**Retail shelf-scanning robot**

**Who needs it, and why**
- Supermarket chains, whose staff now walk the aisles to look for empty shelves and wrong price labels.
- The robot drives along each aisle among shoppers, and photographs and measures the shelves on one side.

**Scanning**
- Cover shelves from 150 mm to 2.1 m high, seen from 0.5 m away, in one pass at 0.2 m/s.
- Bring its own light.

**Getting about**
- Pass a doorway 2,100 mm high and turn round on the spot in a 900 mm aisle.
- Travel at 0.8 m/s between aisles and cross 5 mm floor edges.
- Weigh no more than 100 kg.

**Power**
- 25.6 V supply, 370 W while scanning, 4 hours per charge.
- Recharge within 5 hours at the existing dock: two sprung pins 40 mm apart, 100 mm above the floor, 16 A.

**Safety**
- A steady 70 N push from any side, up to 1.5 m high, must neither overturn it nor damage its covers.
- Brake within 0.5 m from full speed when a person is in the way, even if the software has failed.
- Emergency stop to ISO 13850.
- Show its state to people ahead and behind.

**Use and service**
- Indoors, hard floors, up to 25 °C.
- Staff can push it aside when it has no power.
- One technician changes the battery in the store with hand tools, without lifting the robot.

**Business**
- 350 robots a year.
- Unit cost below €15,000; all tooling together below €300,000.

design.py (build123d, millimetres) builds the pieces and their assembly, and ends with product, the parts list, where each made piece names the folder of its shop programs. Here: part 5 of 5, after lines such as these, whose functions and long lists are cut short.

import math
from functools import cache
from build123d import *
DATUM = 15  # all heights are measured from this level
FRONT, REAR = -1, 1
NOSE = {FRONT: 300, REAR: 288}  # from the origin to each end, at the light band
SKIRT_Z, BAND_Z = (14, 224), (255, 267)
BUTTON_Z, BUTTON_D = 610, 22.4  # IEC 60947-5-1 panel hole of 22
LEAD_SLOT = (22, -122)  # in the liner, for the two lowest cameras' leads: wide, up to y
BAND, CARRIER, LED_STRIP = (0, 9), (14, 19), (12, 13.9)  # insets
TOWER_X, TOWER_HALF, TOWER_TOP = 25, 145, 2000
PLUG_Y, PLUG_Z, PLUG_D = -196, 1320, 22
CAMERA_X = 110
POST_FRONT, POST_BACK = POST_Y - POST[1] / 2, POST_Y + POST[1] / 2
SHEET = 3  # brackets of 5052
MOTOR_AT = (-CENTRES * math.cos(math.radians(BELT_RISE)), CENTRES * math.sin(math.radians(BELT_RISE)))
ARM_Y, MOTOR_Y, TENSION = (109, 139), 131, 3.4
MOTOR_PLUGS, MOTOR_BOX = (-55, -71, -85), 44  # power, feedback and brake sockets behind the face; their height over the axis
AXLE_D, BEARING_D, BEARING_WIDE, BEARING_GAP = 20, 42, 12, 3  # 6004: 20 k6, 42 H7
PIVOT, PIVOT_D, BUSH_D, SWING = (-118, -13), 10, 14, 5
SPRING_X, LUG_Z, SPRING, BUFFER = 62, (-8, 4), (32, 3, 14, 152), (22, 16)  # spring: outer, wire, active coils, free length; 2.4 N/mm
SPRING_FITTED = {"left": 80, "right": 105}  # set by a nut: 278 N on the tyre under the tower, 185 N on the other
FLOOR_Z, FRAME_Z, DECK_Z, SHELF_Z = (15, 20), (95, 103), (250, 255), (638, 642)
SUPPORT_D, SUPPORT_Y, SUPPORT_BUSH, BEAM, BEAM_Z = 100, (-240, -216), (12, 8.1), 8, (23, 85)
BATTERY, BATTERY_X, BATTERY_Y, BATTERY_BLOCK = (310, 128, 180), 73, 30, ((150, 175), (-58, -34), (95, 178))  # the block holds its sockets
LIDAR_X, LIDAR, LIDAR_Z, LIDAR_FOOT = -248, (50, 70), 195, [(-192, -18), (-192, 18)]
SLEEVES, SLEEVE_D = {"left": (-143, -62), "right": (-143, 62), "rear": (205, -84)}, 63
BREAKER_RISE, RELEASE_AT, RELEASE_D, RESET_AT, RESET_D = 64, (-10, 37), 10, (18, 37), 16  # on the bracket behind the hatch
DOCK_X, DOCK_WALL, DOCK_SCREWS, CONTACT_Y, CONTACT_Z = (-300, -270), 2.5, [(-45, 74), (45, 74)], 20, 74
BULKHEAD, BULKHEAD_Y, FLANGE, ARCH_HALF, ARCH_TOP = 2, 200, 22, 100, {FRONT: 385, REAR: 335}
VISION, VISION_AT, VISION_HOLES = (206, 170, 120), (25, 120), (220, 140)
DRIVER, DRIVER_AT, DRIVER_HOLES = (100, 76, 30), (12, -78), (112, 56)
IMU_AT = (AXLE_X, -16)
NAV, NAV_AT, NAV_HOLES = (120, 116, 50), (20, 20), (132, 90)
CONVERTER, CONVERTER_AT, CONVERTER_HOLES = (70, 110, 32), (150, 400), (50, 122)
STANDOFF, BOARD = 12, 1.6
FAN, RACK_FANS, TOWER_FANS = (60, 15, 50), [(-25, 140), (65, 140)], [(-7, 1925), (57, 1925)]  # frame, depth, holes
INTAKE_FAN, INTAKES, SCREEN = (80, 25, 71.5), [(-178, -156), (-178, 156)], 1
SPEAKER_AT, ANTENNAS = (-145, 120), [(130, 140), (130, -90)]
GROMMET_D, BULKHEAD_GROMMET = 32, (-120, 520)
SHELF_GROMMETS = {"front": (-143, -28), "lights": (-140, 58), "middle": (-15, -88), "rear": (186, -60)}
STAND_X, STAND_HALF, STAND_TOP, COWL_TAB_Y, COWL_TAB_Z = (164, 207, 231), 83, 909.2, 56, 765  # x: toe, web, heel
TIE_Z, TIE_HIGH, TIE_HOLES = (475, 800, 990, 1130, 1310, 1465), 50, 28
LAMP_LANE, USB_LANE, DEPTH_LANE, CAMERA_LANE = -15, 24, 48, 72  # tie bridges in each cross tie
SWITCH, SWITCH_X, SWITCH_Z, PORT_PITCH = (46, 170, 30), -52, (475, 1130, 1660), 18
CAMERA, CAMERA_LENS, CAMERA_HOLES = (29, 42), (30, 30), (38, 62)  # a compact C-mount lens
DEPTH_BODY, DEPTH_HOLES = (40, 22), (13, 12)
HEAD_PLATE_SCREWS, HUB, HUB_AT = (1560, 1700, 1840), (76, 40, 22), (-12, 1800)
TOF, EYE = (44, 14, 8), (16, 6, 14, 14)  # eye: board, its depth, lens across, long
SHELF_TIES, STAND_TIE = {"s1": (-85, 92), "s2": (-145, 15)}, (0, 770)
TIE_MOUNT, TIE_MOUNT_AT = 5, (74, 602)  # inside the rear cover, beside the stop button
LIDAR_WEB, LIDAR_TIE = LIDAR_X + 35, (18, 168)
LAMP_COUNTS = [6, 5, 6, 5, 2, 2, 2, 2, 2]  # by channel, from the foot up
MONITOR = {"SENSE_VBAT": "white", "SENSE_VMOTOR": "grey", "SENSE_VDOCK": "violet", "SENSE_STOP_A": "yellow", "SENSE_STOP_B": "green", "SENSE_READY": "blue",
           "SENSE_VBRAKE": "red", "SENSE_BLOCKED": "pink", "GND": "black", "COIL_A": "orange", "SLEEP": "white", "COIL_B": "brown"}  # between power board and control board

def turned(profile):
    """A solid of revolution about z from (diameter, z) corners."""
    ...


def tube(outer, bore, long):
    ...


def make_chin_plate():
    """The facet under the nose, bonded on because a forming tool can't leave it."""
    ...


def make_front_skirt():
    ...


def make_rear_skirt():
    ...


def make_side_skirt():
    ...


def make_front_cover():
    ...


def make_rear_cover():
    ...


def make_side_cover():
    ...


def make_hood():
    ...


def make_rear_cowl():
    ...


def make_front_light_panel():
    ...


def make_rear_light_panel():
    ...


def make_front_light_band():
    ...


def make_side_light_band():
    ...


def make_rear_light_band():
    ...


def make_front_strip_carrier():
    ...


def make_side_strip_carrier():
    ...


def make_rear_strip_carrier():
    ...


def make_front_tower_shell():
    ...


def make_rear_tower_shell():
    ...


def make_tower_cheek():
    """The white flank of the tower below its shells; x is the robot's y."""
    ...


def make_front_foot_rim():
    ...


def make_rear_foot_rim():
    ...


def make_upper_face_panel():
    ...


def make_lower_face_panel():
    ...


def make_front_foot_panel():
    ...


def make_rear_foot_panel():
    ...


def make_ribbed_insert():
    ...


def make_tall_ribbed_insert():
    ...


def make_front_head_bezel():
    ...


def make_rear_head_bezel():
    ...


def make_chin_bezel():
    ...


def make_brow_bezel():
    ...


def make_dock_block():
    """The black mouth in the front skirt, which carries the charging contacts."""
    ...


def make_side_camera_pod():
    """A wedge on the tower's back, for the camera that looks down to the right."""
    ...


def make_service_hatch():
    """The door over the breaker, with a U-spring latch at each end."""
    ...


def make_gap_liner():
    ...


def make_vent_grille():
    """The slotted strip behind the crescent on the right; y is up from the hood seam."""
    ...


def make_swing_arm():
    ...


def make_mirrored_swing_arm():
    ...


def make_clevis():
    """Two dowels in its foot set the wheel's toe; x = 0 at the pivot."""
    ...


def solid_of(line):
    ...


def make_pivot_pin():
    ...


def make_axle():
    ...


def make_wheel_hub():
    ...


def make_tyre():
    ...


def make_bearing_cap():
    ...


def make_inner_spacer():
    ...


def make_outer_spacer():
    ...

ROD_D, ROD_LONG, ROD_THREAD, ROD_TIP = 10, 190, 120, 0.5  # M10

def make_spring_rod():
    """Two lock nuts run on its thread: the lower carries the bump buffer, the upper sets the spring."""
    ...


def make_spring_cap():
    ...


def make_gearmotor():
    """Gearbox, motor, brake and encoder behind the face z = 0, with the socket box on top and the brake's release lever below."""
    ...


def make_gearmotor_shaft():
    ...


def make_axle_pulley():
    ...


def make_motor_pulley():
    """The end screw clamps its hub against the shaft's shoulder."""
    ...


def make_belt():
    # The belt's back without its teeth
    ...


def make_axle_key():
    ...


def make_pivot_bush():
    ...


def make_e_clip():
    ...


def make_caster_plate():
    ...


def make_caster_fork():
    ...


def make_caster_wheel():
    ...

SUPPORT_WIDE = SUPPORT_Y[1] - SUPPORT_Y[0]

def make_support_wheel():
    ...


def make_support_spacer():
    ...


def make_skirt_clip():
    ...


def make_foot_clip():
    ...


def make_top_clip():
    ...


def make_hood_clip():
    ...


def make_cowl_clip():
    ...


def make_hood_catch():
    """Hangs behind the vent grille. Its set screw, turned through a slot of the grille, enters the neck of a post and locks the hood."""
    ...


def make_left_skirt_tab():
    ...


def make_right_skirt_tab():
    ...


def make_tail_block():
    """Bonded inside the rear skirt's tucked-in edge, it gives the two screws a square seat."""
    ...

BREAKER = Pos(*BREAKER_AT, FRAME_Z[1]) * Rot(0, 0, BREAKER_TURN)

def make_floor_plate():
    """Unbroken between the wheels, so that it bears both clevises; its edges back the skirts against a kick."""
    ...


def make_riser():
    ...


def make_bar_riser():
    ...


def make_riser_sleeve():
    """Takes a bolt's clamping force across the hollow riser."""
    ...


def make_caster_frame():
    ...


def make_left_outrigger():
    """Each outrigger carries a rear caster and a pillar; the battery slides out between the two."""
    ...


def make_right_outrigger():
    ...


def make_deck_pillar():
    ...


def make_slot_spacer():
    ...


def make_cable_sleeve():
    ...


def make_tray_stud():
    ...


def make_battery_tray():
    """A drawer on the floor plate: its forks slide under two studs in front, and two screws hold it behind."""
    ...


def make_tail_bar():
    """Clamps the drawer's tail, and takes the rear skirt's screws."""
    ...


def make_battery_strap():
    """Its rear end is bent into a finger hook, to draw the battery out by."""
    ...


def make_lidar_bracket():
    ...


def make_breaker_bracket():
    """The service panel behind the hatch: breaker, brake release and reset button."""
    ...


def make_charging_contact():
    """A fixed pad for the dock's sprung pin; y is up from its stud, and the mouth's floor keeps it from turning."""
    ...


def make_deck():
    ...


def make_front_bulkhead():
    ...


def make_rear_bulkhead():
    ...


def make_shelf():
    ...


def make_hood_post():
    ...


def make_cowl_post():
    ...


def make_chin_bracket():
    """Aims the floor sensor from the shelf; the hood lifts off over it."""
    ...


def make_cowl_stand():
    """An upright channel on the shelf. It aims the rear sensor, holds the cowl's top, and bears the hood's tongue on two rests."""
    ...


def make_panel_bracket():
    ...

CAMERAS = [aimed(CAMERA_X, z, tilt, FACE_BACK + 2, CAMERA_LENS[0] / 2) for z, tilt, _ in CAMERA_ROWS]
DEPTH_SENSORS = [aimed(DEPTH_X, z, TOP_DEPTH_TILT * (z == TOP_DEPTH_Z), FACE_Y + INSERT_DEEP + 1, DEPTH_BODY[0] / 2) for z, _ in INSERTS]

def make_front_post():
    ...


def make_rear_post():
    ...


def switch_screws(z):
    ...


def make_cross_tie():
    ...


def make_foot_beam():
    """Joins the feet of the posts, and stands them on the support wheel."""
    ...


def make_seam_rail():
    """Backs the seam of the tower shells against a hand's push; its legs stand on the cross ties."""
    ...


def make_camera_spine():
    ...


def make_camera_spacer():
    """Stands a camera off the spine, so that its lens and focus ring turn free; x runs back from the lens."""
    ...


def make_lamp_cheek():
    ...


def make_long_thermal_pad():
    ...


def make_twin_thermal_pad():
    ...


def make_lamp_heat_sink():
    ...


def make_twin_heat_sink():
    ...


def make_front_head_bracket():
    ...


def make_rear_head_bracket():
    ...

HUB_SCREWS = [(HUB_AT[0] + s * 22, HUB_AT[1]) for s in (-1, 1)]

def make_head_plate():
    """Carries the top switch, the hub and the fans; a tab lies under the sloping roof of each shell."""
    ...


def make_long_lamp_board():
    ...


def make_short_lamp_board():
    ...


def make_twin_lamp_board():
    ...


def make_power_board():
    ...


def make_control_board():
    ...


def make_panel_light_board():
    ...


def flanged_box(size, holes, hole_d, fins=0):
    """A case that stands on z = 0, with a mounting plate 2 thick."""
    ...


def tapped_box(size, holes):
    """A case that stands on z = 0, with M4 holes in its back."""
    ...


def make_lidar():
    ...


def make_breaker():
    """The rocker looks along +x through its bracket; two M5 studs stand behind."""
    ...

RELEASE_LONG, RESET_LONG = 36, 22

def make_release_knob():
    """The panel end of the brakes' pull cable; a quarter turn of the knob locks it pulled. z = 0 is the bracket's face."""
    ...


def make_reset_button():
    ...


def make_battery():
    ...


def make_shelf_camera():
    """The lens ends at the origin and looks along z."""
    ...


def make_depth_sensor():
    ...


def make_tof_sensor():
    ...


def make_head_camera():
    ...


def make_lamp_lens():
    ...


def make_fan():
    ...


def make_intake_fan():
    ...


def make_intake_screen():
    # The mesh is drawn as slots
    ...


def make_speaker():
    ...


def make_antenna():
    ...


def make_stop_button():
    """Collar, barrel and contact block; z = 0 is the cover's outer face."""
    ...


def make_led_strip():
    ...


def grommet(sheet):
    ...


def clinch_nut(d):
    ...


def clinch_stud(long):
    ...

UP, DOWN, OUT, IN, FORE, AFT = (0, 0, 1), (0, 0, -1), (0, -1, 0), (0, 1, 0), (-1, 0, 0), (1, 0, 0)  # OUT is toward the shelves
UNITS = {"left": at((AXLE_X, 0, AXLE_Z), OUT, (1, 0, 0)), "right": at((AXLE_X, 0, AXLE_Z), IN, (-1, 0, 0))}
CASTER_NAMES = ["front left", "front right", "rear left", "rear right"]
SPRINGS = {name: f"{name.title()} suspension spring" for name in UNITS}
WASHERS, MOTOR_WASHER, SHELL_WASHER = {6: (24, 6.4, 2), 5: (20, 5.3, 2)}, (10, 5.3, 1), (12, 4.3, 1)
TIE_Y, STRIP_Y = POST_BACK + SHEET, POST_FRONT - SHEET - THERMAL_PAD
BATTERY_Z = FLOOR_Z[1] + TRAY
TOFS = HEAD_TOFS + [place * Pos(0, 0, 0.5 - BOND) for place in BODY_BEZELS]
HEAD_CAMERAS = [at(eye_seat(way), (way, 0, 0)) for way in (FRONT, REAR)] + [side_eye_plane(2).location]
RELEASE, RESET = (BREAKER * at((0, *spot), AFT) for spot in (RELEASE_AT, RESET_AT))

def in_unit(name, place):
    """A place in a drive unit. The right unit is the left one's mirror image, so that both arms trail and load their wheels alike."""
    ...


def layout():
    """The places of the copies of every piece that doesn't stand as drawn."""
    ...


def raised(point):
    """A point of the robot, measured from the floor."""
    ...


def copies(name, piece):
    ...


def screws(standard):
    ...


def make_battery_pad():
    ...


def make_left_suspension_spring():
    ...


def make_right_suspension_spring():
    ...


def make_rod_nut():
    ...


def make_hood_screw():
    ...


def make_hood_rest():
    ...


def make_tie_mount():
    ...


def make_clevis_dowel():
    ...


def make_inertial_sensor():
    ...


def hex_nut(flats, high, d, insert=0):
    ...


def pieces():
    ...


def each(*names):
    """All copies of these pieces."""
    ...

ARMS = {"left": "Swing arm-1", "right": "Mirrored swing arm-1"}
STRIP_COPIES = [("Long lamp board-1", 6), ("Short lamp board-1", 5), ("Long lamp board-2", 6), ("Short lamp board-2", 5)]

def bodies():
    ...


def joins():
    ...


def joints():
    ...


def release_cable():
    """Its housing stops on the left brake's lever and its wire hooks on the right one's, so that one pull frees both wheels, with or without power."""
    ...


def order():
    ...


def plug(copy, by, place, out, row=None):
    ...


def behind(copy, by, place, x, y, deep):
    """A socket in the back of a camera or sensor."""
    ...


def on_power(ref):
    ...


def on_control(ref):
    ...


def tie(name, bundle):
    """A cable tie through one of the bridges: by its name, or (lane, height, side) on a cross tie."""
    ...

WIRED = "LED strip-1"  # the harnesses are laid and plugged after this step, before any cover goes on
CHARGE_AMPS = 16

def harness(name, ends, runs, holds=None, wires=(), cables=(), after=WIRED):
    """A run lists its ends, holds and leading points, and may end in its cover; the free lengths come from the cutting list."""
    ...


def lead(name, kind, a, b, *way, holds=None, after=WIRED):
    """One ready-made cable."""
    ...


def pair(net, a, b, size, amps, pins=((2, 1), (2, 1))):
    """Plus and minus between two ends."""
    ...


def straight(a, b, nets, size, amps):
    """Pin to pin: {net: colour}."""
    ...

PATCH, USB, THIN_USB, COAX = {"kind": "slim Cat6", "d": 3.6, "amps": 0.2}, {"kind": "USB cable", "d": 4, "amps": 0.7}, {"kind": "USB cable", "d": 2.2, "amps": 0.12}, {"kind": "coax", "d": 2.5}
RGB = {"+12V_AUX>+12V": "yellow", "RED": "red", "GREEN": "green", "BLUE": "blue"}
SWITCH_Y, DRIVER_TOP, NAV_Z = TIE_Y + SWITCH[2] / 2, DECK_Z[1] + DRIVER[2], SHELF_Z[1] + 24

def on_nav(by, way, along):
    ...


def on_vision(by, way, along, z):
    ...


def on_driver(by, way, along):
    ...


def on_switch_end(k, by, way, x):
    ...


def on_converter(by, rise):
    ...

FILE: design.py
def power_harnesses():
    stud = lambda y: plug("Main breaker-1", "ring M5", (BREAKER * Pos(-SHEET - 36, y, BREAKER_RISE)).position, UP, -BREAKER.x_axis.direction)
    contact = lambda k, y: plug(f"Contact nut-{k}", "ring M4", (DOCK_X[1] + 3.2, y, CONTACT_Z), UP, AFT)
    button = layout()["Stop button"][0] * Pos((BUTTON_D - 0.4) / 2, 0, -28)
    mount = layout()["Tie mount"][0] * Pos(0, 0, TIE_MOUNT + 2.5)
    pack = lambda by, z: plug("Battery-1", by, (BATTERY_X + BATTERY_BLOCK[0][1] - 10, BATTERY_Y + BATTERY_BLOCK[1][0], BATTERY_Z + z), OUT, UP)
    later, (x, y) = lambda spot: spot | {"after": WIRED}, SLEEVES["rear"]
    return [
        harness("Battery", {"pack": later(pack("SB50", 116)), "line": stud(14), "load": stud(-14), "board": later(on_power("J1"))},
                [["pack", (240, -125, 165), (228, -152, 205), "line"], ["pack", (250, -122, 165), (x + 16, y - 8, 215), (x + 2, y + 14, 255), "board"],
                 ["board", (x - 14, y + 4, 255), (x - 20, y - 16, 214), (178, -145, 212), "load"]],
                wires=[["VPACK", "pack.1", "line.1", "10 mm2 silicone red", 26], ["VBAT", "load.1", "board.2", "6 mm2 silicone red", 26],
                       ["GND", "pack.2", "board.1", "6 mm2 silicone black", 26]], after="Main breaker-1"),
        lead("Battery gauge", USB, pack("M8 4", 146), on_nav("USB-A", AFT, 25), (232, -102, 195), (x + 8, y - 20, 240), (185, -118, 320), "r3", "r4", (200, -110, 580),
             (SHELF_GROMMETS["rear"][0] + 5, SHELF_GROMMETS["rear"][1], SHELF_Z[0]), (172, 20, 690), holds={name: tie(name, USB["d"]) for name in ("r3", "r4")}),
        harness("Charge", {"a": on_power("J11"), "b": pack("XT60", 167)}, [["a", (240, -20, 360), (x + 18, y + 10, 245), "b"]], wires=pair("VPACK", "a", "b", "AWG12 silicone", CHARGE_AMPS)),
        harness("Dock", {"plus": contact(1, -CONTACT_Y), "minus": contact(2, CONTACT_Y), "board": later(on_power("J3"))},
                [["plus", (-262, -12, 112), (-245, 24, 126), (-211, 38, 135), "fork"], ["minus", (-252, 36, 118), (-211, 38, 128), "fork"],
                 ["fork", (-192, 32, 200), (-157, 51, 222), (-155, 40, 278), (-115, 6, 272), "e3", "e2", "e1", (228, 4, 310), "board", "twisted"]],
                {"fork": later({"tie": "Lidar bracket-1", "at": [LIDAR_WEB + 6.4, *LIDAR_TIE], "along": list(UP)})} | {name: later(tie(name, 9.2)) for name in ("e1", "e2", "e3")},
                [["VDOCK", "board.2", "plus.1", "AWG12 silicone red", CHARGE_AMPS], ["GND", "board.1", "minus.1", "AWG12 silicone black", CHARGE_AMPS]], after="Contact nut-2"),
        harness("Deck", {"feed": on_power("J4"), "coils": on_power("J9"), "watchdog": on_control("J9"), "status": on_control("J5"),
                         "panel": {"board": "Panel light board-2", "ref": "J1"}, "converter": on_converter("XT60", -35), "field": on_power("J13"),
                         "lidar": plug("Lidar-1", "lead", (LIDAR_X + LIDAR[0] / 2, 18, LIDAR_Z + 20), AFT, IN)},
                [["feed", (236, 30, 310), "d1"], ["coils", (238, 60, 315), "d1"], ["panel", (205, 98, 510), "r1", (185, 115, 345), (240, 60, 280), "d1", "tape"],
                 ["d1", "d2", "d3", "braid"], ["d3", (-100, 24, 290), (-145, 45, 350), "converter"], ["d3", (-110, 14, 295), (-165, -14, 400), "watchdog", "tape"],
                 ["d3", (-110, 20, 295), (-185, 45, 400), (-170, 62, 485), "status", "tape"],
                 ["field", (232, 92, 360), (242, 45, 285), "d1"], ["d3", (-105, 45, 275), (-140, 92, 298), (-164, 74, 245), (-180, 40, 212), "lidar"]],
                {name: tie(name, 10.6) for name in ("d1", "d2", "d3")} | {"r1": tie("r1", 3.4)},
                [*pair("VCONV", "feed", "converter", "AWG14 silicone", 6), *straight("coils", "watchdog", MONITOR, "AWG24", 0.1), *straight("status", "panel", RGB, "AWG24", 0.3)],
                [{"kind": "3x0.14 screened cable", "d": 4, "from": "field", "to": "lidar",
                  "cores": [[net, str(pin), str(pin), colour, 0.06] for pin, (net, colour) in enumerate((("FIELD_A", "white"), ("GND", "brown"), ("FIELD_B", "green")), 1)]}]),
        harness("12 V", {"a": on_converter("XT60", 35), "b": on_control("J1")}, [["a", (-140, 72, 420), (-185, 55, 425), "b"]], wires=pair("+12V", "a", "b", "AWG12 silicone", 11)),
        harness("Driver supply", {"a": on_power("J2"), "b": on_driver("XT60", AFT, -2)}, [["a", (228, -84, 320), (175, -84, 285), "d6", "b", "twisted"]], {"d6": tie("d6", 7.4)},
                pair("VMOTOR", "a", "b", "AWG14 silicone", 11)),
        harness("Reset", {"a": on_power("J10"), "b": behind("Reset button-1", "lead", RESET, 0, 0, RESET_LONG)},
                [["a", (205, -108, 380), (x - 6, y - 22, 245), (x + 18, y - 32, 190), (222, -148, 140), "b", "tape"]],
                wires=[[net, f"a.{k}", f"b.{k}", f"AWG24 {colour}", 0.1] for k, (net, colour) in enumerate((("START", "white"), ("RESET", "blue"), ("START", "white"), ("PRIME", "yellow")), 1)]),
        harness("Vision supply", {"a": on_power("J5"), "b": on_vision("XT30", AFT, -45, 300)}, [["a", (225, 66, 330), "b", "twisted"]], wires=pair("VVISION", "a", "b", "AWG18", 4.5)),
        harness("Navigation supply", {"a": on_power("J6"), "b": on_nav("XT30", AFT, -32)},
                [["a", (215, -85, 470), "r2", (*SHELF_GROMMETS["rear"], SHELF_Z[0]), (170, -20, 680), "b", "twisted"]], {"r2": tie("r2", 3.6)}, pair("VNAV", "a", "b", "AWG20", 1.3)),
        harness("Tower supply", {"a": on_power("J7"), "b": plug("Network switch-1", "Micro-Fit 2x1", (SWITCH_X, TIE_Y + SWITCH[2], 490), IN)},
                [["a", (215, -100, 470), (190, -120, 520), (140, -118, 520), (-25, -100, 492), "b", "twisted"]], wires=pair("VTOWER", "a", "b", "AWG20", 3, ((1, 2), (1, 2)))),
        # Tied to rack and cover, the loop between lets the rear cover stand 250 away with both plugs in.
        harness("Stop button", {"a": on_power("J8"), "b": plug("Stop button-1", "JST XH 4", button.position, button.x_axis.direction, button.y_axis.direction)},
                [["a", (212, 110, 468), (176, 150, 455), "r5", (185, 170, 360), (228, 176, 390), (240, 160, 530), (246, 120, 600), "cover", "b", "braid"]],
                {"r5": tie("r5", 4.4), "cover": {"tie": "Tie mount-1", "at": list(mount.position), "along": list(mount.y_axis.direction), "after": "@rear cover"}},
                wires=[[net, f"a.{k}", f"b.{k}", f"AWG24 {colour}", 0.1] for k, (net, colour) in enumerate((("VSTOP", "red"), ("STOP_A", "yellow"), ("VSTOP", "red"), ("STOP_B", "orange")), 1)])]


def motor_sockets(name):
    return [in_unit(name, Pos(MOTOR_AT[0], MOTOR_AT[1] + MOTOR_BOX, MOTOR_Y + back)).position for back in MOTOR_PLUGS]


def brake_harness():
    """The brakes take their plus from the relay contacts alone, so that no motor can keep them open; the driver switches their returns, to park."""
    sockets = {name: motor_sockets(name)[-1] for name in UNITS}
    ends = {"board": on_power("J12"), "driver": plug("Motor driver-1", "Micro-Fit 2x5", (*DRIVER_AT, DRIVER_TOP), UP, IN)}
    ends |= {name: plug(f"Gearmotor-{k}", "Micro-Fit 2x2", spot, UP, AFT) | {"keyed": "by its label"} for k, (name, spot) in enumerate(sockets.items(), 1)}
    runs = [["board", (250, 70, 370), (240, -25, 285), "b1", "b2", "tape"], ["b2", (62, -36, 290), (22, -58, 335), "driver", "tape"], ["b2", (10, -34, 260), "b3", "tape"],
            *(["b3", (-112, spot.Y / 2, 315), (spot.X, spot.Y, 285), name, "braid"] for name, spot in sockets.items())]
    wires = [[net, f"board.{pin + 2}", f"driver.{pin}", f"AWG24 {colour}", 0.02] for pin, (net, colour) in enumerate((("STO_A", "yellow"), ("GND", "black"), ("STO_B", "orange")), 1)]
    for k, name in enumerate(UNITS, 1):
        wires += [["VBRAKE", f"board.{k}", f"{name}.1", "AWG22 silicone red", 0.3], [f"BRAKE_{k}", f"driver.{k + 3}", f"{name}.2", "AWG22 silicone black", 0.3],
                  [f"LEVER_{k}", f"driver.{k + 5}", f"{name}.3", "AWG24 silicone white", 0.01], [f"LEVER_RETURN_{k}", f"driver.{k + 7}", f"{name}.4", "AWG24 silicone blue", 0.01]]
    return harness("Brakes", ends, runs, {name: tie(name, bundle) for name, bundle in (("b1", 4.6), ("b2", 6), ("b3", 6))}, wires)

def drive_harnesses():
    found = [brake_harness()]
    for k, name in enumerate(UNITS, 1):
        way, lanes = (FRONT, (-18, 18)) if name == "left" else (REAR, (18, -18))
        motor = motor_sockets(name)
        driver = [Vector(DRIVER_AT[0] + way * 32, DRIVER_AT[1] + lane, DRIVER_TOP) for lane in lanes]
        ends = [{"a": plug(f"Gearmotor-{k}", by, a, UP, AFT), "b": plug("Motor driver-1", by, b, UP, AFT) | {"keyed": "by the length of its lead"}}
                for by, a, b in zip(("Mini-Fit 2x2", "Micro-Fit 2x4"), motor, driver)]
        runs = [["a", (a.X, a.Y, 290), ((a.X + b.X) / 2, (a.Y + b.Y) / 2, 360), "b"] for a, b in zip(motor, driver)]
        wires = straight("a", "b", {"U": "yellow", "V": "green", "W": "blue"}, "AWG18 silicone", 6)
        cores = zip(("+5V", "GND", "HALL_U", "HALL_V", "HALL_W", "A", "B", "INDEX"), ("red", "black", "yellow", "green", "blue", "white", "grey", "brown"))
        found += [harness(f"{name.title()} motor", ends[0], [runs[0] + ["braid"]], wires=wires),
                  harness(f"{name.title()} encoder", ends[1], [runs[1]], cables=[{"kind": "8x0.08 screened robot cable", "d": 4.2, "from": "a", "to": "b",
                                                                                "cores": [[net, str(pin), str(pin), colour, 0.05] for pin, (net, colour) in enumerate(cores, 1)]}])]
    return found + [harness("Serial", {"drive": on_control("J10"), "driver": on_driver("JST PH 3", FORE, 0), "sense": on_control("J11"),
                                       "imu": plug("Inertial sensor-1", "JST GH 4", (*IMU_AT, DECK_Z[1] + 11), UP, IN)},
                            [["drive", (-152, -38, 428), "f2"], ["sense", (-152, -54, 428), "f2"], ["f2", (-124, -26, 290), "d4", "tape"], ["d4", (-62, -55, 268), "driver"],
                             ["d4", (-10, -20, 288), "imu"]], {"f2": tie("f2", 3.4), "d4": tie("d4", 3.4)},
                            straight("drive", "driver", {"DRIVE_TX": "white", "DRIVE_RX": "green", "GND": "black"}, "AWG26", 0.02)
                            + straight("sense", "imu", {"+3V3": "red", "IMU_TX": "white", "IMU_RX": "green", "GND": "black"}, "AWG26", 0.05))]


def light_harnesses():
    boards = [copy for copy, _ in STRIP_COPIES] + each("Twin lamp board")
    ends = {"control": on_control("J2")} | {f"lamp{k}": {"board": copy, "ref": "J1", "keyed": "by the length of its lead"} for k, copy in enumerate(boards, 1)}
    holds = {f"t{k}": tie((LAMP_LANE, z, OUT), 8 if k > 1 else 3.2) for k, z in enumerate(TIE_Z, 1)} | {"h3": tie("h3", 6.4), "fork": {"at": [LAMP_LANE, -155, 610], "along": list(OUT)}}
    runs = [["control", (-175, -50, 540), (-160, -115, 525), (-100, *BULKHEAD_GROMMET), (-35, -105, 585), "fork", (LAMP_LANE, -182, 680), "t2", "t3", "t4", "t5", "t6", "h3", "braid"],
            ["fork", (LAMP_LANE, -180, 570), "t1", "lamp1"], ["t2", "lamp2"], ["t3", "lamp3"], ["t6", "lamp4"], *(["h3", (22, -200, 1630 + 12 * k), f"lamp{k + 4}"] for k in range(1, 6))]
    wires = [[net, f"control.{pin}", f"lamp{k}.{far}", f"{'AWG22' if count > 2 else 'AWG24'} silicone {colour}", count / 4]
             for k, count in enumerate(LAMP_COUNTS, 1) for net, pin, far, colour in ((f"+12V_L{k}>+12V", k, 1, "red"), (f"LAMP{k}>RETURN", k + 9, 2, "white"))]
    fans = {f"fan{k}": plug(f"Fan-{k + 2}", "lead", (x - 15, y - FAN[0] / 2, SHELF_Z[1] + 8), OUT, AFT) for k, (x, y) in enumerate(RACK_FANS, 1)}
    intakes = {f"fan{k}": plug(f"Intake fan-{k}", "lead", (x - INTAKE_FAN[0] / 2, y * 0.85, DECK_Z[1] + 12), FORE, IN) for k, (x, y) in enumerate(INTAKES, 1)}
    fan_wires = lambda amps: [wire for k in (1, 2) for wire in pair("+12V_FANS", "fans", f"fan{k}", "AWG24", amps, ((2 * k - 1, 2 * k), (1, 2)))]
    x, y = SHELF_GROMMETS["lights"]
    return [harness("Lamps", ends, runs, holds, wires),
            harness("Intake fans", {"fans": on_control("J7"), **intakes},
                    [["fans", (-200, 75, 440), (-178, 24, 300), "d7", "tape"], ["d7", (-222, -30, 268), (-230, -110, 267), "fan1"], ["d7", (-230, 110, 267), "fan2"]],
                    {"d7": tie("d7", 3.4)}, fan_wires(0.3)),
            harness("Light band", {"a": on_control("J3"), "b": plug("LED strip-1", "lead", (sum(LED_STRIP) / 2 + 1.2 - NOSE[FRONT], -60, BAND_Z[1] - 1), UP, IN)},
                    [["a", (-185, 0, 415), (-198, -55, 290), "d5", (-268, -60, 284), "b", "tape"]], {"d5": tie("d5", 3.4)}, straight("a", "b", RGB, "AWG24", 1)),
            harness("Front light and fans", {"status": on_control("J4"), "fans": on_control("J6"), "panel": {"board": "Panel light board-1", "ref": "J1"}, **fans},
                    [["status", (-150, 45, 540), "f3"], ["fans", (-150, 30, 540), "f3"], ["f3", (x - 4, y, SHELF_Z[0]), (-185, 35, 720), (-228, 62, 805), "panel", "tape"],
                     ["f3", (x + 4, y, SHELF_Z[0]), (-125, 82, 662), "s1"], ["s1", "fan1"], ["s1", (20, 90, 647), "fan2"]], {"f3": tie("f3", 4.4), "s1": tie("s1", 2.4)},
                    straight("status", "panel", RGB, "AWG24", 0.3) + fan_wires(0.2)),
            *(harness(f"Tower fan {k}", {"a": on_switch_end(3, "JST PH 2", UP, 20 * k - 30), "b": plug(f"Fan-{k}", "lead", (x - 15, TIE_Y + 8, z - FAN[0] / 2), DOWN, AFT)},
                      [["a", "b", "twisted"]], wires=pair("+12V_FAN", "a", "b", "AWG24", 0.2)) for k, (x, z) in enumerate(TOWER_FANS, 1))]


def camera_harnesses():
    """Each camera has one patch lead, for data and power, to the nearest switch."""
    units = [(f"Shelf camera {k}", behind(f"Shelf camera-{k}", "RJ45", place, 0, 0, CAMERA[1] + CAMERA_LENS[1]), CAMERA_LANE) for k, place in enumerate(CAMERAS, 1)]
    units += [(f"Depth sensor {k}", behind(f"Depth sensor-{k}", "RJ45", place, 2, 0, DEPTH_BODY[1]), DEPTH_LANE) for k, place in enumerate(DEPTH_SENSORS, 1)]
    found = []
    for k, middle in enumerate(SWITCH_Z, 1):
        near = sorted((unit for unit in units if min(SWITCH_Z, key=lambda z: abs(z - unit[1]["at"][2])) == middle), key=lambda unit: unit[1]["at"][2])
        for n, (name, end, lane) in enumerate(near):
            z, port = end["at"][2], middle + PORT_PITCH * (n - (len(near) - 1) / 2)
            holds = {"t": tie((lane, level_z, IN), PATCH["d"]) for level_z in TIE_Z if min(z, port) < level_z < max(z, port) and level_z != middle and abs(level_z - z) > 65}
            way = [(CAMERA_X - 6 * n, LEAD_SLOT[1] - 7 - 13 * n, DECK_Z[0] - 10 + 30 * n)] if z < DECK_Z[0] else []
            way += [(lane - 10, SWITCH_Y + 14, level_z) for level_z in TIE_Z if z < level_z < min(port, z + 65) and level_z != middle]
            found.append(lead(name, PATCH, end, plug(f"Network switch-{k}", "RJ45", (SWITCH_X + SWITCH[0] / 2, SWITCH_Y, port), AFT, UP), *way, *holds, holds=holds))
    for k, heights in ((1, TIE_Z[1:3]), (2, TIE_Z[4:])):
        ends = {"data out": on_switch_end(k, "RJ45", UP, -4), "power out": on_switch_end(k, "Micro-Fit 2x1", UP, 14),
                "data in": on_switch_end(k + 1, "RJ45", DOWN, -4), "power in": on_switch_end(k + 1, "Micro-Fit 2x1", DOWN, 14)}
        found.append(harness(f"Switch link {k}", ends, [["data out", "t1"], ["power out", "t1"], ["t1", "t2", "braid"], ["t2", "data in"], ["t2", "power in"]],
                             {f"t{n}": tie((SWITCH_X, z, IN), 6.8) for n, z in enumerate(heights, 1)},
                             pair("VTOWER", "power out", "power in", "AWG20", 2, ((1, 2), (1, 2))), [{**PATCH, "from": "data out", "to": "data in"}]))
    return found


def sensor_harnesses():
    hub_y, lidar_x, (x, y) = POST_BACK - HUB[2] / 2, LIDAR_X + LIDAR[0] / 2, SHELF_GROMMETS["front"]
    port = lambda n: plug("USB hub-1", "USB-C", (HUB_AT[0] - 12 + 9 * n, hub_y, HUB_AT[1] + HUB[1] / 2), UP, IN)
    tof = lambda k, by="lead": behind(f"ToF sensor-{k}", by, TOFS[k - 1], 0, -3 * (by == "lead"), TOF[2])
    eye = lambda k: behind(f"Head camera-{k}", "lead", HEAD_CAMERAS[k - 1], 2, 0, EYE[1])
    head = [("Front head camera", eye(1), [(-95, -236, 1886)]), ("Front lower ToF", tof(2), [(-85, -188, 1920)]), ("Front upper ToF", tof(1), [(-118, -194, 1968), (-70, -186, 1940)]),
            ("Rear ToF", tof(3), [(120, -192, 1965), (10, -186, 1935)]), ("Rear head camera", eye(2), [(146, -228, 1908), (125, -188, 1915), (20, -184, 1895)]),
            ("Side camera", eye(3), [(42, -145, 1862), (40, -176, 1874), (12, -180, 1870)])]
    lanes = {f"t{k}": tie((USB_LANE, TIE_Z[k], OUT), USB["d"]) for k in range(5, 0, -1)}
    return [*(lead(name, THIN_USB, end, port(n), *way, after="@rear head") for n, (name, end, way) in enumerate(head)),
            lead("Head hub", USB, plug("USB hub-1", "USB-C", (HUB_AT[0] + 26, hub_y, HUB_AT[1] - HUB[1] / 2), DOWN, AFT), on_nav("USB-A", OUT, 10), "h1", *lanes, (USB_LANE, -150, 685),
                 holds={"h1": tie("h1", USB["d"])} | lanes),
            lead("Chin ToF", THIN_USB, tof(4, "JST GH 4"), on_nav("USB-A", FORE, 0), (-235, 0, 705), (-188, 10, 680), "s2", holds={"s2": tie("s2", THIN_USB["d"])}),
            lead("Brow ToF", THIN_USB, tof(5, "JST GH 4"), on_nav("USB-A", AFT, 0), (200, 0, 862), (192, 0, 820), "stand", (175, 20, 690),
                 holds={"stand": {"tie": "Cowl stand-1", "at": [STAND_X[1] - 2.4, *STAND_TIE], "along": list(UP)}}),
            lead("Lidar data", PATCH, plug("Lidar-1", "lead", (lidar_x, -16, LIDAR_Z + 10), AFT), on_nav("RJ45", FORE, -44),
                 (-185, -40, 208), (-166, -66, 240), (-168, -85, 320), "f1", (-125, -92, 540), (x, y - 5, SHELF_Z[0]), (-115, y, 690), holds={"f1": tie("f1", PATCH["d"])}),
            harness("Lidar supply", {"a": on_control("J8"), "b": plug("Lidar-1", "lead", (lidar_x, -4, LIDAR_Z + 10), AFT, IN)},
                    [["a", (-176, -4, 410), (-163, -48, 240), (-185, -22, 208), "b", "twisted"]],
                    wires=straight("a", "b", {"+12V_AUX": "red", "GND": "black"}, "AWG24", 0.4)),
            lead("Control link", USB, on_control("J12"), on_nav("USB-A", FORE, -22), (-200, -50, 555), (x, y + 5, SHELF_Z[0]), (-115, y + 20, 690)),
            lead("Vision link", PATCH, on_nav("RJ45", OUT, -35), on_vision("RJ45", OUT, 25, 335), (*SHELF_GROMMETS["middle"], SHELF_Z[0]), (40, -25, 390)),
            lead("Tower link", PATCH, plug("Network switch-1", "RJ45", (SWITCH_X, TIE_Y + SWITCH[2], 440), IN, AFT), on_vision("RJ45", OUT, -10, 335), (-10, -55, 400)),
            harness("Speaker", {"a": on_nav("JST PH 2", FORE, 40), "b": plug("Speaker-1", "lead", (SPEAKER_AT[0] + 25, SPEAKER_AT[1], SHELF_Z[1] + 16), AFT, IN)},
                    [["a", "b", "twisted"]], wires=straight("a", "b", {"AUDIO+": "red", "AUDIO-": "black"}, "AWG26", 0.5)),
            *(lead(f"Antenna {k}", COAX, plug(f"Antenna-{k}", "lead", (spot[0], spot[1] + 16 * way[1], SHELF_Z[1] + 6), way), on_nav("SMA", AFT, -50 * way[1]))
              for k, (spot, way) in enumerate(zip(ANTENNAS, (OUT, IN)), 1))]


CUT_LENGTHS = {  # free lengths, span by span
    "Battery": [170, 275, 230], "Battery gauge": [260, 105, 395], "Charge": [285], "Dock": [160, 135, 260, 130, 130, 145],
    "Deck": [140, 170, 130, 280, 130, 130, 205, 260, 340, 240, 300], "Stop button": [170, 430, 65], "Brakes": [305, 85, 180, 225, 245, 255], "12 V": [140],
    "Driver supply": [170, 65], "Reset": [345], "Vision supply": [145], "Navigation supply": [175, 250], "Tower supply": [390], "Left motor": [305],
    "Left encoder": [310], "Right motor": [400], "Right encoder": [415], "Serial": [80, 80, 170, 80, 125],
    "Lamps": [365, 205, 200, 145, 190, 160, 110, 150, 195, 135, 90, 165, 160, 205, 255, 305, 360], "Intake fans": [300, 190, 130], "Light band": [265, 75],
    "Front light and fans": [90, 100, 305, 155, 60, 150], "Tower fan 1": [160], "Tower fan 2": [185], "Shelf camera 2": [275], "Depth sensor 1": [200],
    "Shelf camera 3": [170], "Shelf camera 4": [160], "Depth sensor 2": [175], "Shelf camera 5": [270], "Shelf camera 6": [135, 145], "Depth sensor 3": [255],
    "Shelf camera 7": [165], "Shelf camera 8": [165], "Depth sensor 4": [150], "Shelf camera 9": [100, 180], "Shelf camera 10": [150], "Depth sensor 5": [130],
    "Shelf camera 11": [140], "Shelf camera 12": [140], "Shelf camera 13": [155], "Shelf camera 14": [180], "Shelf camera 15": [220], "Depth sensor 6": [210],
    "Switch link 1": [230, 240, 200, 35, 55], "Switch link 2": [80, 95, 160, 95, 110], "Front head camera": [185], "Front lower ToF": [165],
    "Front upper ToF": [210], "Rear ToF": [270], "Rear head camera": [255], "Side camera": [165], "Head hub": [125, 185, 160, 190, 145, 200, 220],
    "Lidar data": [300, 375], "Lidar supply": [340], "Control link": [300], "Vision link": [395], "Tower link": [195], "Speaker": [110], "Antenna 1": [80],
    "Antenna 2": [70], "Shelf camera 1": [385], "Chin ToF": [170, 90], "Brow ToF": [140, 175],
}


if __name__ == "__main__":
    assembly = Compound(children=[
        *copies("Floor plate", make_floor_plate()),  # Floor plate
        *copies("Hood", make_hood()),  # Hood
        *copies("Rear cowl", make_rear_cowl()),  # Rear cowl
        *copies("Front cover", make_front_cover()),  # Front cover
        *copies("Side cover", make_side_cover()),  # Side cover
        *copies("Rear cover", make_rear_cover()),  # Rear cover
        *copies("Front tower shell", make_front_tower_shell()),  # Front tower shell
        *copies("Rear tower shell", make_rear_tower_shell()),  # Rear tower shell
        *copies("Tower cheek", make_tower_cheek()),  # Tower cheek
        *copies("Front foot rim", make_front_foot_rim()),  # Front foot rim
        *copies("Rear foot rim", make_rear_foot_rim()),  # Rear foot rim
        *copies("Vent grille", make_vent_grille()),  # Vent grille
        *copies("Chin plate", make_chin_plate()),  # Chin plate
        *copies("Front skirt", make_front_skirt()),  # Front skirt
        *copies("Side skirt", make_side_skirt()),  # Side skirt
        *copies("Rear skirt", make_rear_skirt()),  # Rear skirt
        *copies("Gap liner", make_gap_liner()),  # Gap liner
        *copies("Cable sleeve", make_cable_sleeve()),  # Cable sleeve
        *copies("Upper face panel", make_upper_face_panel()),  # Upper face panel
        *copies("Lower face panel", make_lower_face_panel()),  # Lower face panel
        *copies("Front foot panel", make_front_foot_panel()),  # Front foot panel
        *copies("Rear foot panel", make_rear_foot_panel()),  # Rear foot panel
        *copies("Ribbed insert", make_ribbed_insert()),  # Ribbed insert
        *copies("Tall ribbed insert", make_tall_ribbed_insert()),  # Tall ribbed insert
        *copies("Front head bezel", make_front_head_bezel()),  # Front head bezel
        *copies("Rear head bezel", make_rear_head_bezel()),  # Rear head bezel
        *copies("Chin bezel", make_chin_bezel()),  # Chin bezel
        *copies("Brow bezel", make_brow_bezel()),  # Brow bezel
        *copies("Dock block", make_dock_block()),  # Dock block
        *copies("Service hatch", make_service_hatch()),  # Service hatch
        *copies("Side camera pod", make_side_camera_pod()),  # Side camera pod
        *copies("Front light panel", make_front_light_panel()),  # Front light panel
        *copies("Rear light panel", make_rear_light_panel()),  # Rear light panel
        *copies("Front light band", make_front_light_band()),  # Front light band
        *copies("Side light band", make_side_light_band()),  # Side light band
        *copies("Rear light band", make_rear_light_band()),  # Rear light band
        *copies("Front strip carrier", make_front_strip_carrier()),  # Front strip carrier
        *copies("Side strip carrier", make_side_strip_carrier()),  # Side strip carrier
        *copies("Rear strip carrier", make_rear_strip_carrier()),  # Rear strip carrier
        *copies("Caster frame", make_caster_frame()),  # Caster frame
        *copies("Left outrigger", make_left_outrigger()),  # Left outrigger
        *copies("Right outrigger", make_right_outrigger()),  # Right outrigger
        *copies("Riser", make_riser()),  # Riser
        *copies("Battery tray", make_battery_tray()),  # Battery tray
        *copies("Battery strap", make_battery_strap()),  # Battery strap
        *copies("Tray stud", make_tray_stud()),  # Tray stud
        *copies("Bearing cap", make_bearing_cap()),  # Bearing cap
        *copies("Riser sleeve", make_riser_sleeve()),  # Riser sleeve
        *copies("Axle", make_axle()),  # Axle
        *copies("Pivot pin", make_pivot_pin()),  # Pivot pin
        *copies("Spring rod", make_spring_rod()),  # Spring rod
        *copies("Inner spacer", make_inner_spacer()),  # Inner spacer
        *copies("Outer spacer", make_outer_spacer()),  # Outer spacer
        *copies("Left suspension spring", make_left_suspension_spring()),  # Left suspension spring
        *copies("Right suspension spring", make_right_suspension_spring()),  # Right suspension spring
        *copies("Swing arm", make_swing_arm()),  # Swing arm
        *copies("Mirrored swing arm", make_mirrored_swing_arm()),  # Mirrored swing arm
        *copies("Clevis", make_clevis()),  # Clevis
        *copies("Wheel hub", make_wheel_hub()),  # Wheel hub
        *copies("Spring cap", make_spring_cap()),  # Spring cap
        *copies("Deck pillar", make_deck_pillar()),  # Deck pillar
        *copies("Slot spacer", make_slot_spacer()),  # Slot spacer
        *copies("Front post", make_front_post()),  # Front post
        *copies("Rear post", make_rear_post()),  # Rear post
        *copies("Lamp heat sink", make_lamp_heat_sink()),  # Lamp heat sink
        *copies("Twin heat sink", make_twin_heat_sink()),  # Twin heat sink
        *copies("Deck", make_deck()),  # Deck
        *copies("Camera spine", make_camera_spine()),  # Camera spine
        *copies("Camera spacer", make_camera_spacer()),  # Camera spacer
        *copies("Lamp cheek", make_lamp_cheek()),  # Lamp cheek
        *copies("Cross tie", make_cross_tie()),  # Cross tie
        *copies("Head plate", make_head_plate()),  # Head plate
        *copies("Seam rail", make_seam_rail()),  # Seam rail
        *copies("Front head bracket", make_front_head_bracket()),  # Front head bracket
        *copies("Rear head bracket", make_rear_head_bracket()),  # Rear head bracket
        *copies("Front bulkhead", make_front_bulkhead()),  # Front bulkhead
        *copies("Rear bulkhead", make_rear_bulkhead()),  # Rear bulkhead
        *copies("Shelf", make_shelf()),  # Shelf
        *copies("Panel bracket", make_panel_bracket()),  # Panel bracket
        *copies("Lidar bracket", make_lidar_bracket()),  # Lidar bracket
        *copies("Breaker bracket", make_breaker_bracket()),  # Breaker bracket
        *copies("Skirt clip", make_skirt_clip()),  # Skirt clip
        *copies("Foot clip", make_foot_clip()),  # Foot clip
        *copies("Top clip", make_top_clip()),  # Top clip
        *copies("Hood clip", make_hood_clip()),  # Hood clip
        *copies("Cowl clip", make_cowl_clip()),  # Cowl clip
        *copies("Hood catch", make_hood_catch()),  # Hood catch
        *copies("Hood post", make_hood_post()),  # Hood post
        *copies("Cowl post", make_cowl_post()),  # Cowl post
        *copies("Cowl stand", make_cowl_stand()),  # Cowl stand
        *copies("Chin bracket", make_chin_bracket()),  # Chin bracket
        *copies("Left skirt tab", make_left_skirt_tab()),  # Left skirt tab
        *copies("Right skirt tab", make_right_skirt_tab()),  # Right skirt tab
        *copies("Tail block", make_tail_block()),  # Tail block
        *copies("Tail bar", make_tail_bar()),  # Tail bar
        *copies("Bar riser", make_bar_riser()),  # Bar riser
        *copies("Foot beam", make_foot_beam()),  # Foot beam
        *copies("Support spacer", make_support_spacer()),  # Support spacer
        *copies("Charging contact", make_charging_contact()),  # Charging contact
        *copies("Tyre", make_tyre()),  # Tyre
        *copies("Battery pad", make_battery_pad()),  # Battery pad
        *copies("Long thermal pad", make_long_thermal_pad()),  # Long thermal pad
        *copies("Twin thermal pad", make_twin_thermal_pad()),  # Twin thermal pad
        *copies("Long lamp board", make_long_lamp_board()),  # Long lamp board
        *copies("Short lamp board", make_short_lamp_board()),  # Short lamp board
        *copies("Twin lamp board", make_twin_lamp_board()),  # Twin lamp board
        *copies("Panel light board", make_panel_light_board()),  # Panel light board
        *copies("Power board", make_power_board()),  # Power board
        *copies("Control board", make_control_board()),  # Control board
        *copies("Caster plate", make_caster_plate()),  # Caster plate
        *copies("Caster fork", make_caster_fork()),  # Caster fork
        *copies("Caster wheel", make_caster_wheel()),  # Caster wheel
        *copies("Gearmotor", make_gearmotor()),  # Gearmotor
        *copies("Gearmotor shaft", make_gearmotor_shaft()),  # Gearmotor shaft
        *copies("Axle pulley", make_axle_pulley()),  # Axle pulley
        *copies("Motor pulley", make_motor_pulley()),  # Motor pulley
        *copies("Belt", make_belt()),  # Belt
        *copies("Axle key", make_axle_key()),  # Axle key
        *copies("Pivot bush", make_pivot_bush()),  # Pivot bush
        *copies("E-clip", make_e_clip()),  # E-clip
        *copies("Lidar", make_lidar()),  # Lidar
        *copies("Shelf camera", make_shelf_camera()),  # Shelf camera
        *copies("Depth sensor", make_depth_sensor()),  # Depth sensor
        *copies("ToF sensor", make_tof_sensor()),  # ToF sensor
        *copies("Head camera", make_head_camera()),  # Head camera
        *copies("Lamp lens", make_lamp_lens()),  # Lamp lens
        *copies("Fan", make_fan()),  # Fan
        *copies("Intake fan", make_intake_fan()),  # Intake fan
        *copies("Intake screen", make_intake_screen()),  # Intake screen
        *copies("Speaker", make_speaker()),  # Speaker
        *copies("Antenna", make_antenna()),  # Antenna
        *copies("Stop button", make_stop_button()),  # Stop button
        *copies("LED strip", make_led_strip()),  # LED strip
        *copies("Hood rest", make_hood_rest()),  # Hood rest
        *copies("Hood screw", make_hood_screw()),  # Hood screw
        *copies("Tie mount", make_tie_mount()),  # Tie mount
        *copies("Rod nut", make_rod_nut()),  # Rod nut
        *copies("Support wheel", make_support_wheel()),  # Support wheel
        *copies("Support wheel bush", tube(*SUPPORT_BUSH, SUPPORT_WIDE)),  # Support wheel bush
        *copies("Support nut", hex_nut(13, 6.8, 8, 2.4)),  # Support nut
        *copies("Skirt pin", make_clevis_dowel()),  # Skirt pin
        *copies("Inertial sensor", make_inertial_sensor()),  # Inertial sensor
        *copies("Main breaker", make_breaker()),  # Main breaker
        *copies("Release knob", make_release_knob()),  # Release knob
        *copies("Release nut", hex_nut(14, 3, RELEASE_D)),  # Release nut
        *copies("Reset button", make_reset_button()),  # Reset button
        *copies("Reset button head", solid_of([(12, 0), (12, 1.5), (11, 2)])),  # Reset button head
        *copies("Reset nut", hex_nut(19, 3, RESET_D)),  # Reset nut
        *copies("Bearing inner ring", tube(27, AXLE_D, BEARING_WIDE)),  # Bearing inner ring
        *copies("Bearing outer ring", tube(BEARING_D, 27.1, BEARING_WIDE)),  # Bearing outer ring
        *copies("Axle washer", tube(*WASHERS[6])),  # Axle washer
        *copies("Pulley washer", tube(*WASHERS[5])),  # Pulley washer
        *copies("Buffer", tube(BUFFER[0], ROD_D + 0.5, BUFFER[1])),  # Buffer
        *copies("Battery", make_battery()),  # Battery
        *copies("Contact nut", hex_nut(7, 3.2, 4)),  # Contact nut
        *copies("Contact lock nut", hex_nut(7, 3.2, 4, 1.8)),  # Contact lock nut
        *copies("Breaker nut", hex_nut(8, 4.7, 5, 1.5)),  # Breaker nut
        *copies("Contact stud", clinch_stud(16)),  # Contact stud
        *copies("Motor washer", tube(*MOTOR_WASHER)),  # Motor washer
        *copies("Bulkhead washer", tube(*MOTOR_WASHER)),  # Bulkhead washer
        *copies("Shell washer", tube(*SHELL_WASHER)),  # Shell washer
        *copies("Clevis dowel", make_clevis_dowel()),  # Clevis dowel
        *copies("Bulkhead grommet", grommet(BULKHEAD)),  # Bulkhead grommet
        *copies("Shelf grommet", grommet(SHELF_Z[1] - SHELF_Z[0])),  # Shelf grommet
        *copies("Button nut", hex_nut(27, 4, BUTTON_D - 0.4)),  # Button nut
        *copies("Stop button head", solid_of([(17, 0), (17, 8), (40, 10), (40, 17), (34, 23)])),  # Stop button head
        *copies("Network switch", tapped_box(SWITCH, [(0, z) for _, z in switch_screws(0)])),  # Network switch
        *copies("USB hub", tapped_box(HUB, [(x - HUB_AT[0], 0) for x, _ in HUB_SCREWS])),  # USB hub
        *copies("Converter", flanged_box(CONVERTER, CONVERTER_HOLES, 5.5, 8)),  # Converter
        *copies("Vision computer", flanged_box(VISION, VISION_HOLES, 5.5, 20)),  # Vision computer
        *copies("Motor driver", flanged_box(DRIVER, DRIVER_HOLES, 4.5)),  # Motor driver
        *copies("Navigation computer", flanged_box(NAV, NAV_HOLES, 4.5, 12)),  # Navigation computer
        *copies("Standoff", tube(4.2, 3, STANDOFF)),  # Standoff
        *copies("Clinch nut M4", clinch_nut(4)),  # Clinch nut M4
        *copies("Clinch nut M5", clinch_nut(5)),  # Clinch nut M5
        *copies("Cover stud", clinch_stud(25)),  # Cover stud
        *copies("Screw cap", turned([(0, 3.4), (8, 3.4), (13, 1.6), (13, 0), (PLUG_D, 0), (PLUG_D - 3, 3.4), (0, 4.6)])),  # Screw cap
        *screws("ISO4017 M5x16"),  # Hex screw M5x16 with thread lock
        *screws("ISO4017 M5x25"),  # Hex screw M5x25 with thread lock
        *screws("ISO4017 M8x90"),  # Hex screw M8x90 with thread lock
        *screws("ISO7380 M3x6"),  # Button screw M3x6
        *screws("ISO7380 M3x8"),  # Button screw M3x8
        *screws("ISO7380 M3x10"),  # Button screw M3x10
        *screws("ISO7380 M4x6"),  # Button screw M4x6
        *screws("ISO7380 M4x8"),  # Button screw M4x8
        *screws("ISO7380 M4x10"),  # Button screw M4x10 with nylon patch
        *screws("ISO7380 M4x20"),  # Button screw M4x20
        *screws("ISO7380 M4x25"),  # Button screw M4x25
        *screws("ISO7380 M4x30"),  # Button screw M4x30
        *screws("ISO7380 M5x8"),  # Button screw M5x8 with thread lock
        *screws("ISO7380 M5x10"),  # Button screw M5x10 with thread lock
        *screws("ISO7380 M5x16"),  # Button screw M5x16 with thread lock
        *screws("ISO7380 M6x10"),  # Button screw M6x10 with thread lock
        *screws("ISO7380 M6x16"),  # Button screw M6x16 with thread lock
        *screws("ISO7380 M6x20"),  # Button screw M6x20 with thread lock
        *screws("ISO7380 M6x35"),  # Button screw M6x35 with thread lock
        *screws("ISO7380 M8x20"),  # Button screw M8x20 with thread lock
        *screws("ISO7380 M8x55"),  # Button screw M8x55 with thread lock
        *screws("TAPPING 2.2x6.5"),  # Tapping screw 2.2x6.5
    ])

    product = {
        "name": "Shelf-scanning robot",
        "yearly": 350,
        "pieces": pieces(),
        "bodies": bodies(),
        "joins": joins(),
        "joints": joints(),
        "stops": [{"joint": f"{name} swing arm", "at": s * SWING, "between": [ARMS[name], f"Buffer-{2 * k - (s < 0)}"]} for k, name in enumerate(UNITS, 1) for s in (-1, 1)],
        "springs": [{"copy": f"{spring}-1", "from": [f"{name} swing arm", raised(place.position)], "to": ["frame", raised((place * Pos(0, 0, SPRING_FITTED[name])).position)]}
                    for name, spring in SPRINGS.items() for place in layout()[spring]],
        "couples": [{"follows": f"{name} motor shaft", "drive": f"{name} wheel", "between": [f"Motor pulley-{k}", f"Axle pulley-{k}"], "belt": f"Belt-{k}"} for k, name in enumerate(UNITS, 1)],
        # 0.38 N m x 10 x 2 x 0.88 gives 6.7 N m; the driver limits the peak to 10, for sills, the speed to 102 rpm, 0.8 m/s, for braking, and its ramps to 0.5 m/s2.
        "drives": [{"joint": f"{name} wheel", "by": [f"Gearmotor-{k}", f"Gearmotor shaft-{k}"], "rated": 6, "peak": 10, "speed": 611, "brake": True} for k, name in enumerate(UNITS, 1)],
        "rolls": {"along": [-1, 0, 0], "wheels": [[f"{name} wheel", f"Tyre-{k}"] for k, name in enumerate(UNITS, 1)]
                  + [[f"{name} caster wheel", f"Caster wheel-{k}"] for k, name in enumerate(CASTER_NAMES, 1)] + [["support wheel", "Support wheel-1"]]},
        "order": order(),
        "cables": [release_cable()],
        # Rails: VBAT 25.6 V, 26 A at most, from the battery through the 30 A breaker to the power board, which fuses VMOTOR (15 A, through two stop relays and
        #   a soft start, with a brake chopper), VBRAKE (1.5 A), VCONV (10 A), VNAV (3 A), and VVISION (7.5 A) and VTOWER (5 A), which are switched off on the dock;
        #   12 V, 11 A, from the converter to the control board, which fuses each lamp channel, the fans and the status lights.
        # Charging: 16 A by "Dock" through a 20 A fuse and an ideal diode, and by "Charge" to the battery's own port, so that the breaker cuts every load off both.
        # Motors, Hall sensors and encoders: motor driver, by "Left/Right motor" and "Left/Right encoder".
        # Brakes and the driver's two torque-off inputs: contacts of the stop and field relays, by "Brakes"; the switches on the brakes' levers bar the driver.
        # Stop button: two contacts, one in each stop relay's coil, by "Stop button"; a watchdog timer opens each coil, by "Deck"; only a fresh push of the reset
        #   button, by "Reset", closes them again. Lidar field: two outputs, each holding one field relay in, by "Deck".
        # Battery's charge, current and temperature: navigation computer, by "Battery gauge".
        # Lamps, status lights, fans, lidar supply, inertial sensor: control board, by "Lamps", "Light band", "Front light and fans", "Intake fans", "Deck",
        #   "Lidar supply", "Serial". The lamps burn steadily along an aisle, so the cameras need no strobe line.
        # Shelf cameras, depth sensors, tower fans: the three PoE switches, to the vision computer by "Switch link" and "Tower link".
        # Lidar data, ToF sensors, head cameras, aerials, speaker: navigation computer, by the leads of their names and "Head hub".
        "harnesses": power_harnesses() + drive_harnesses() + light_harnesses() + camera_harnesses() + sensor_harnesses(),
        "show": [{"light": True, "seconds": 1}, {"move": {"roll": 700}, "seconds": 3.5, "steady": True},
                 {"move": {"roll": 600} | {f"{name} caster fork": 180 for name in CASTER_NAMES}, "seconds": 1}, {"move": {"roll": 0}, "seconds": 1.5}],
        "spec": {"size": [602, 545, TOWER_TOP + DATUM], "grams": 80000, "volts": 25.6, "watts": 370, "run_hours": 4},
    }
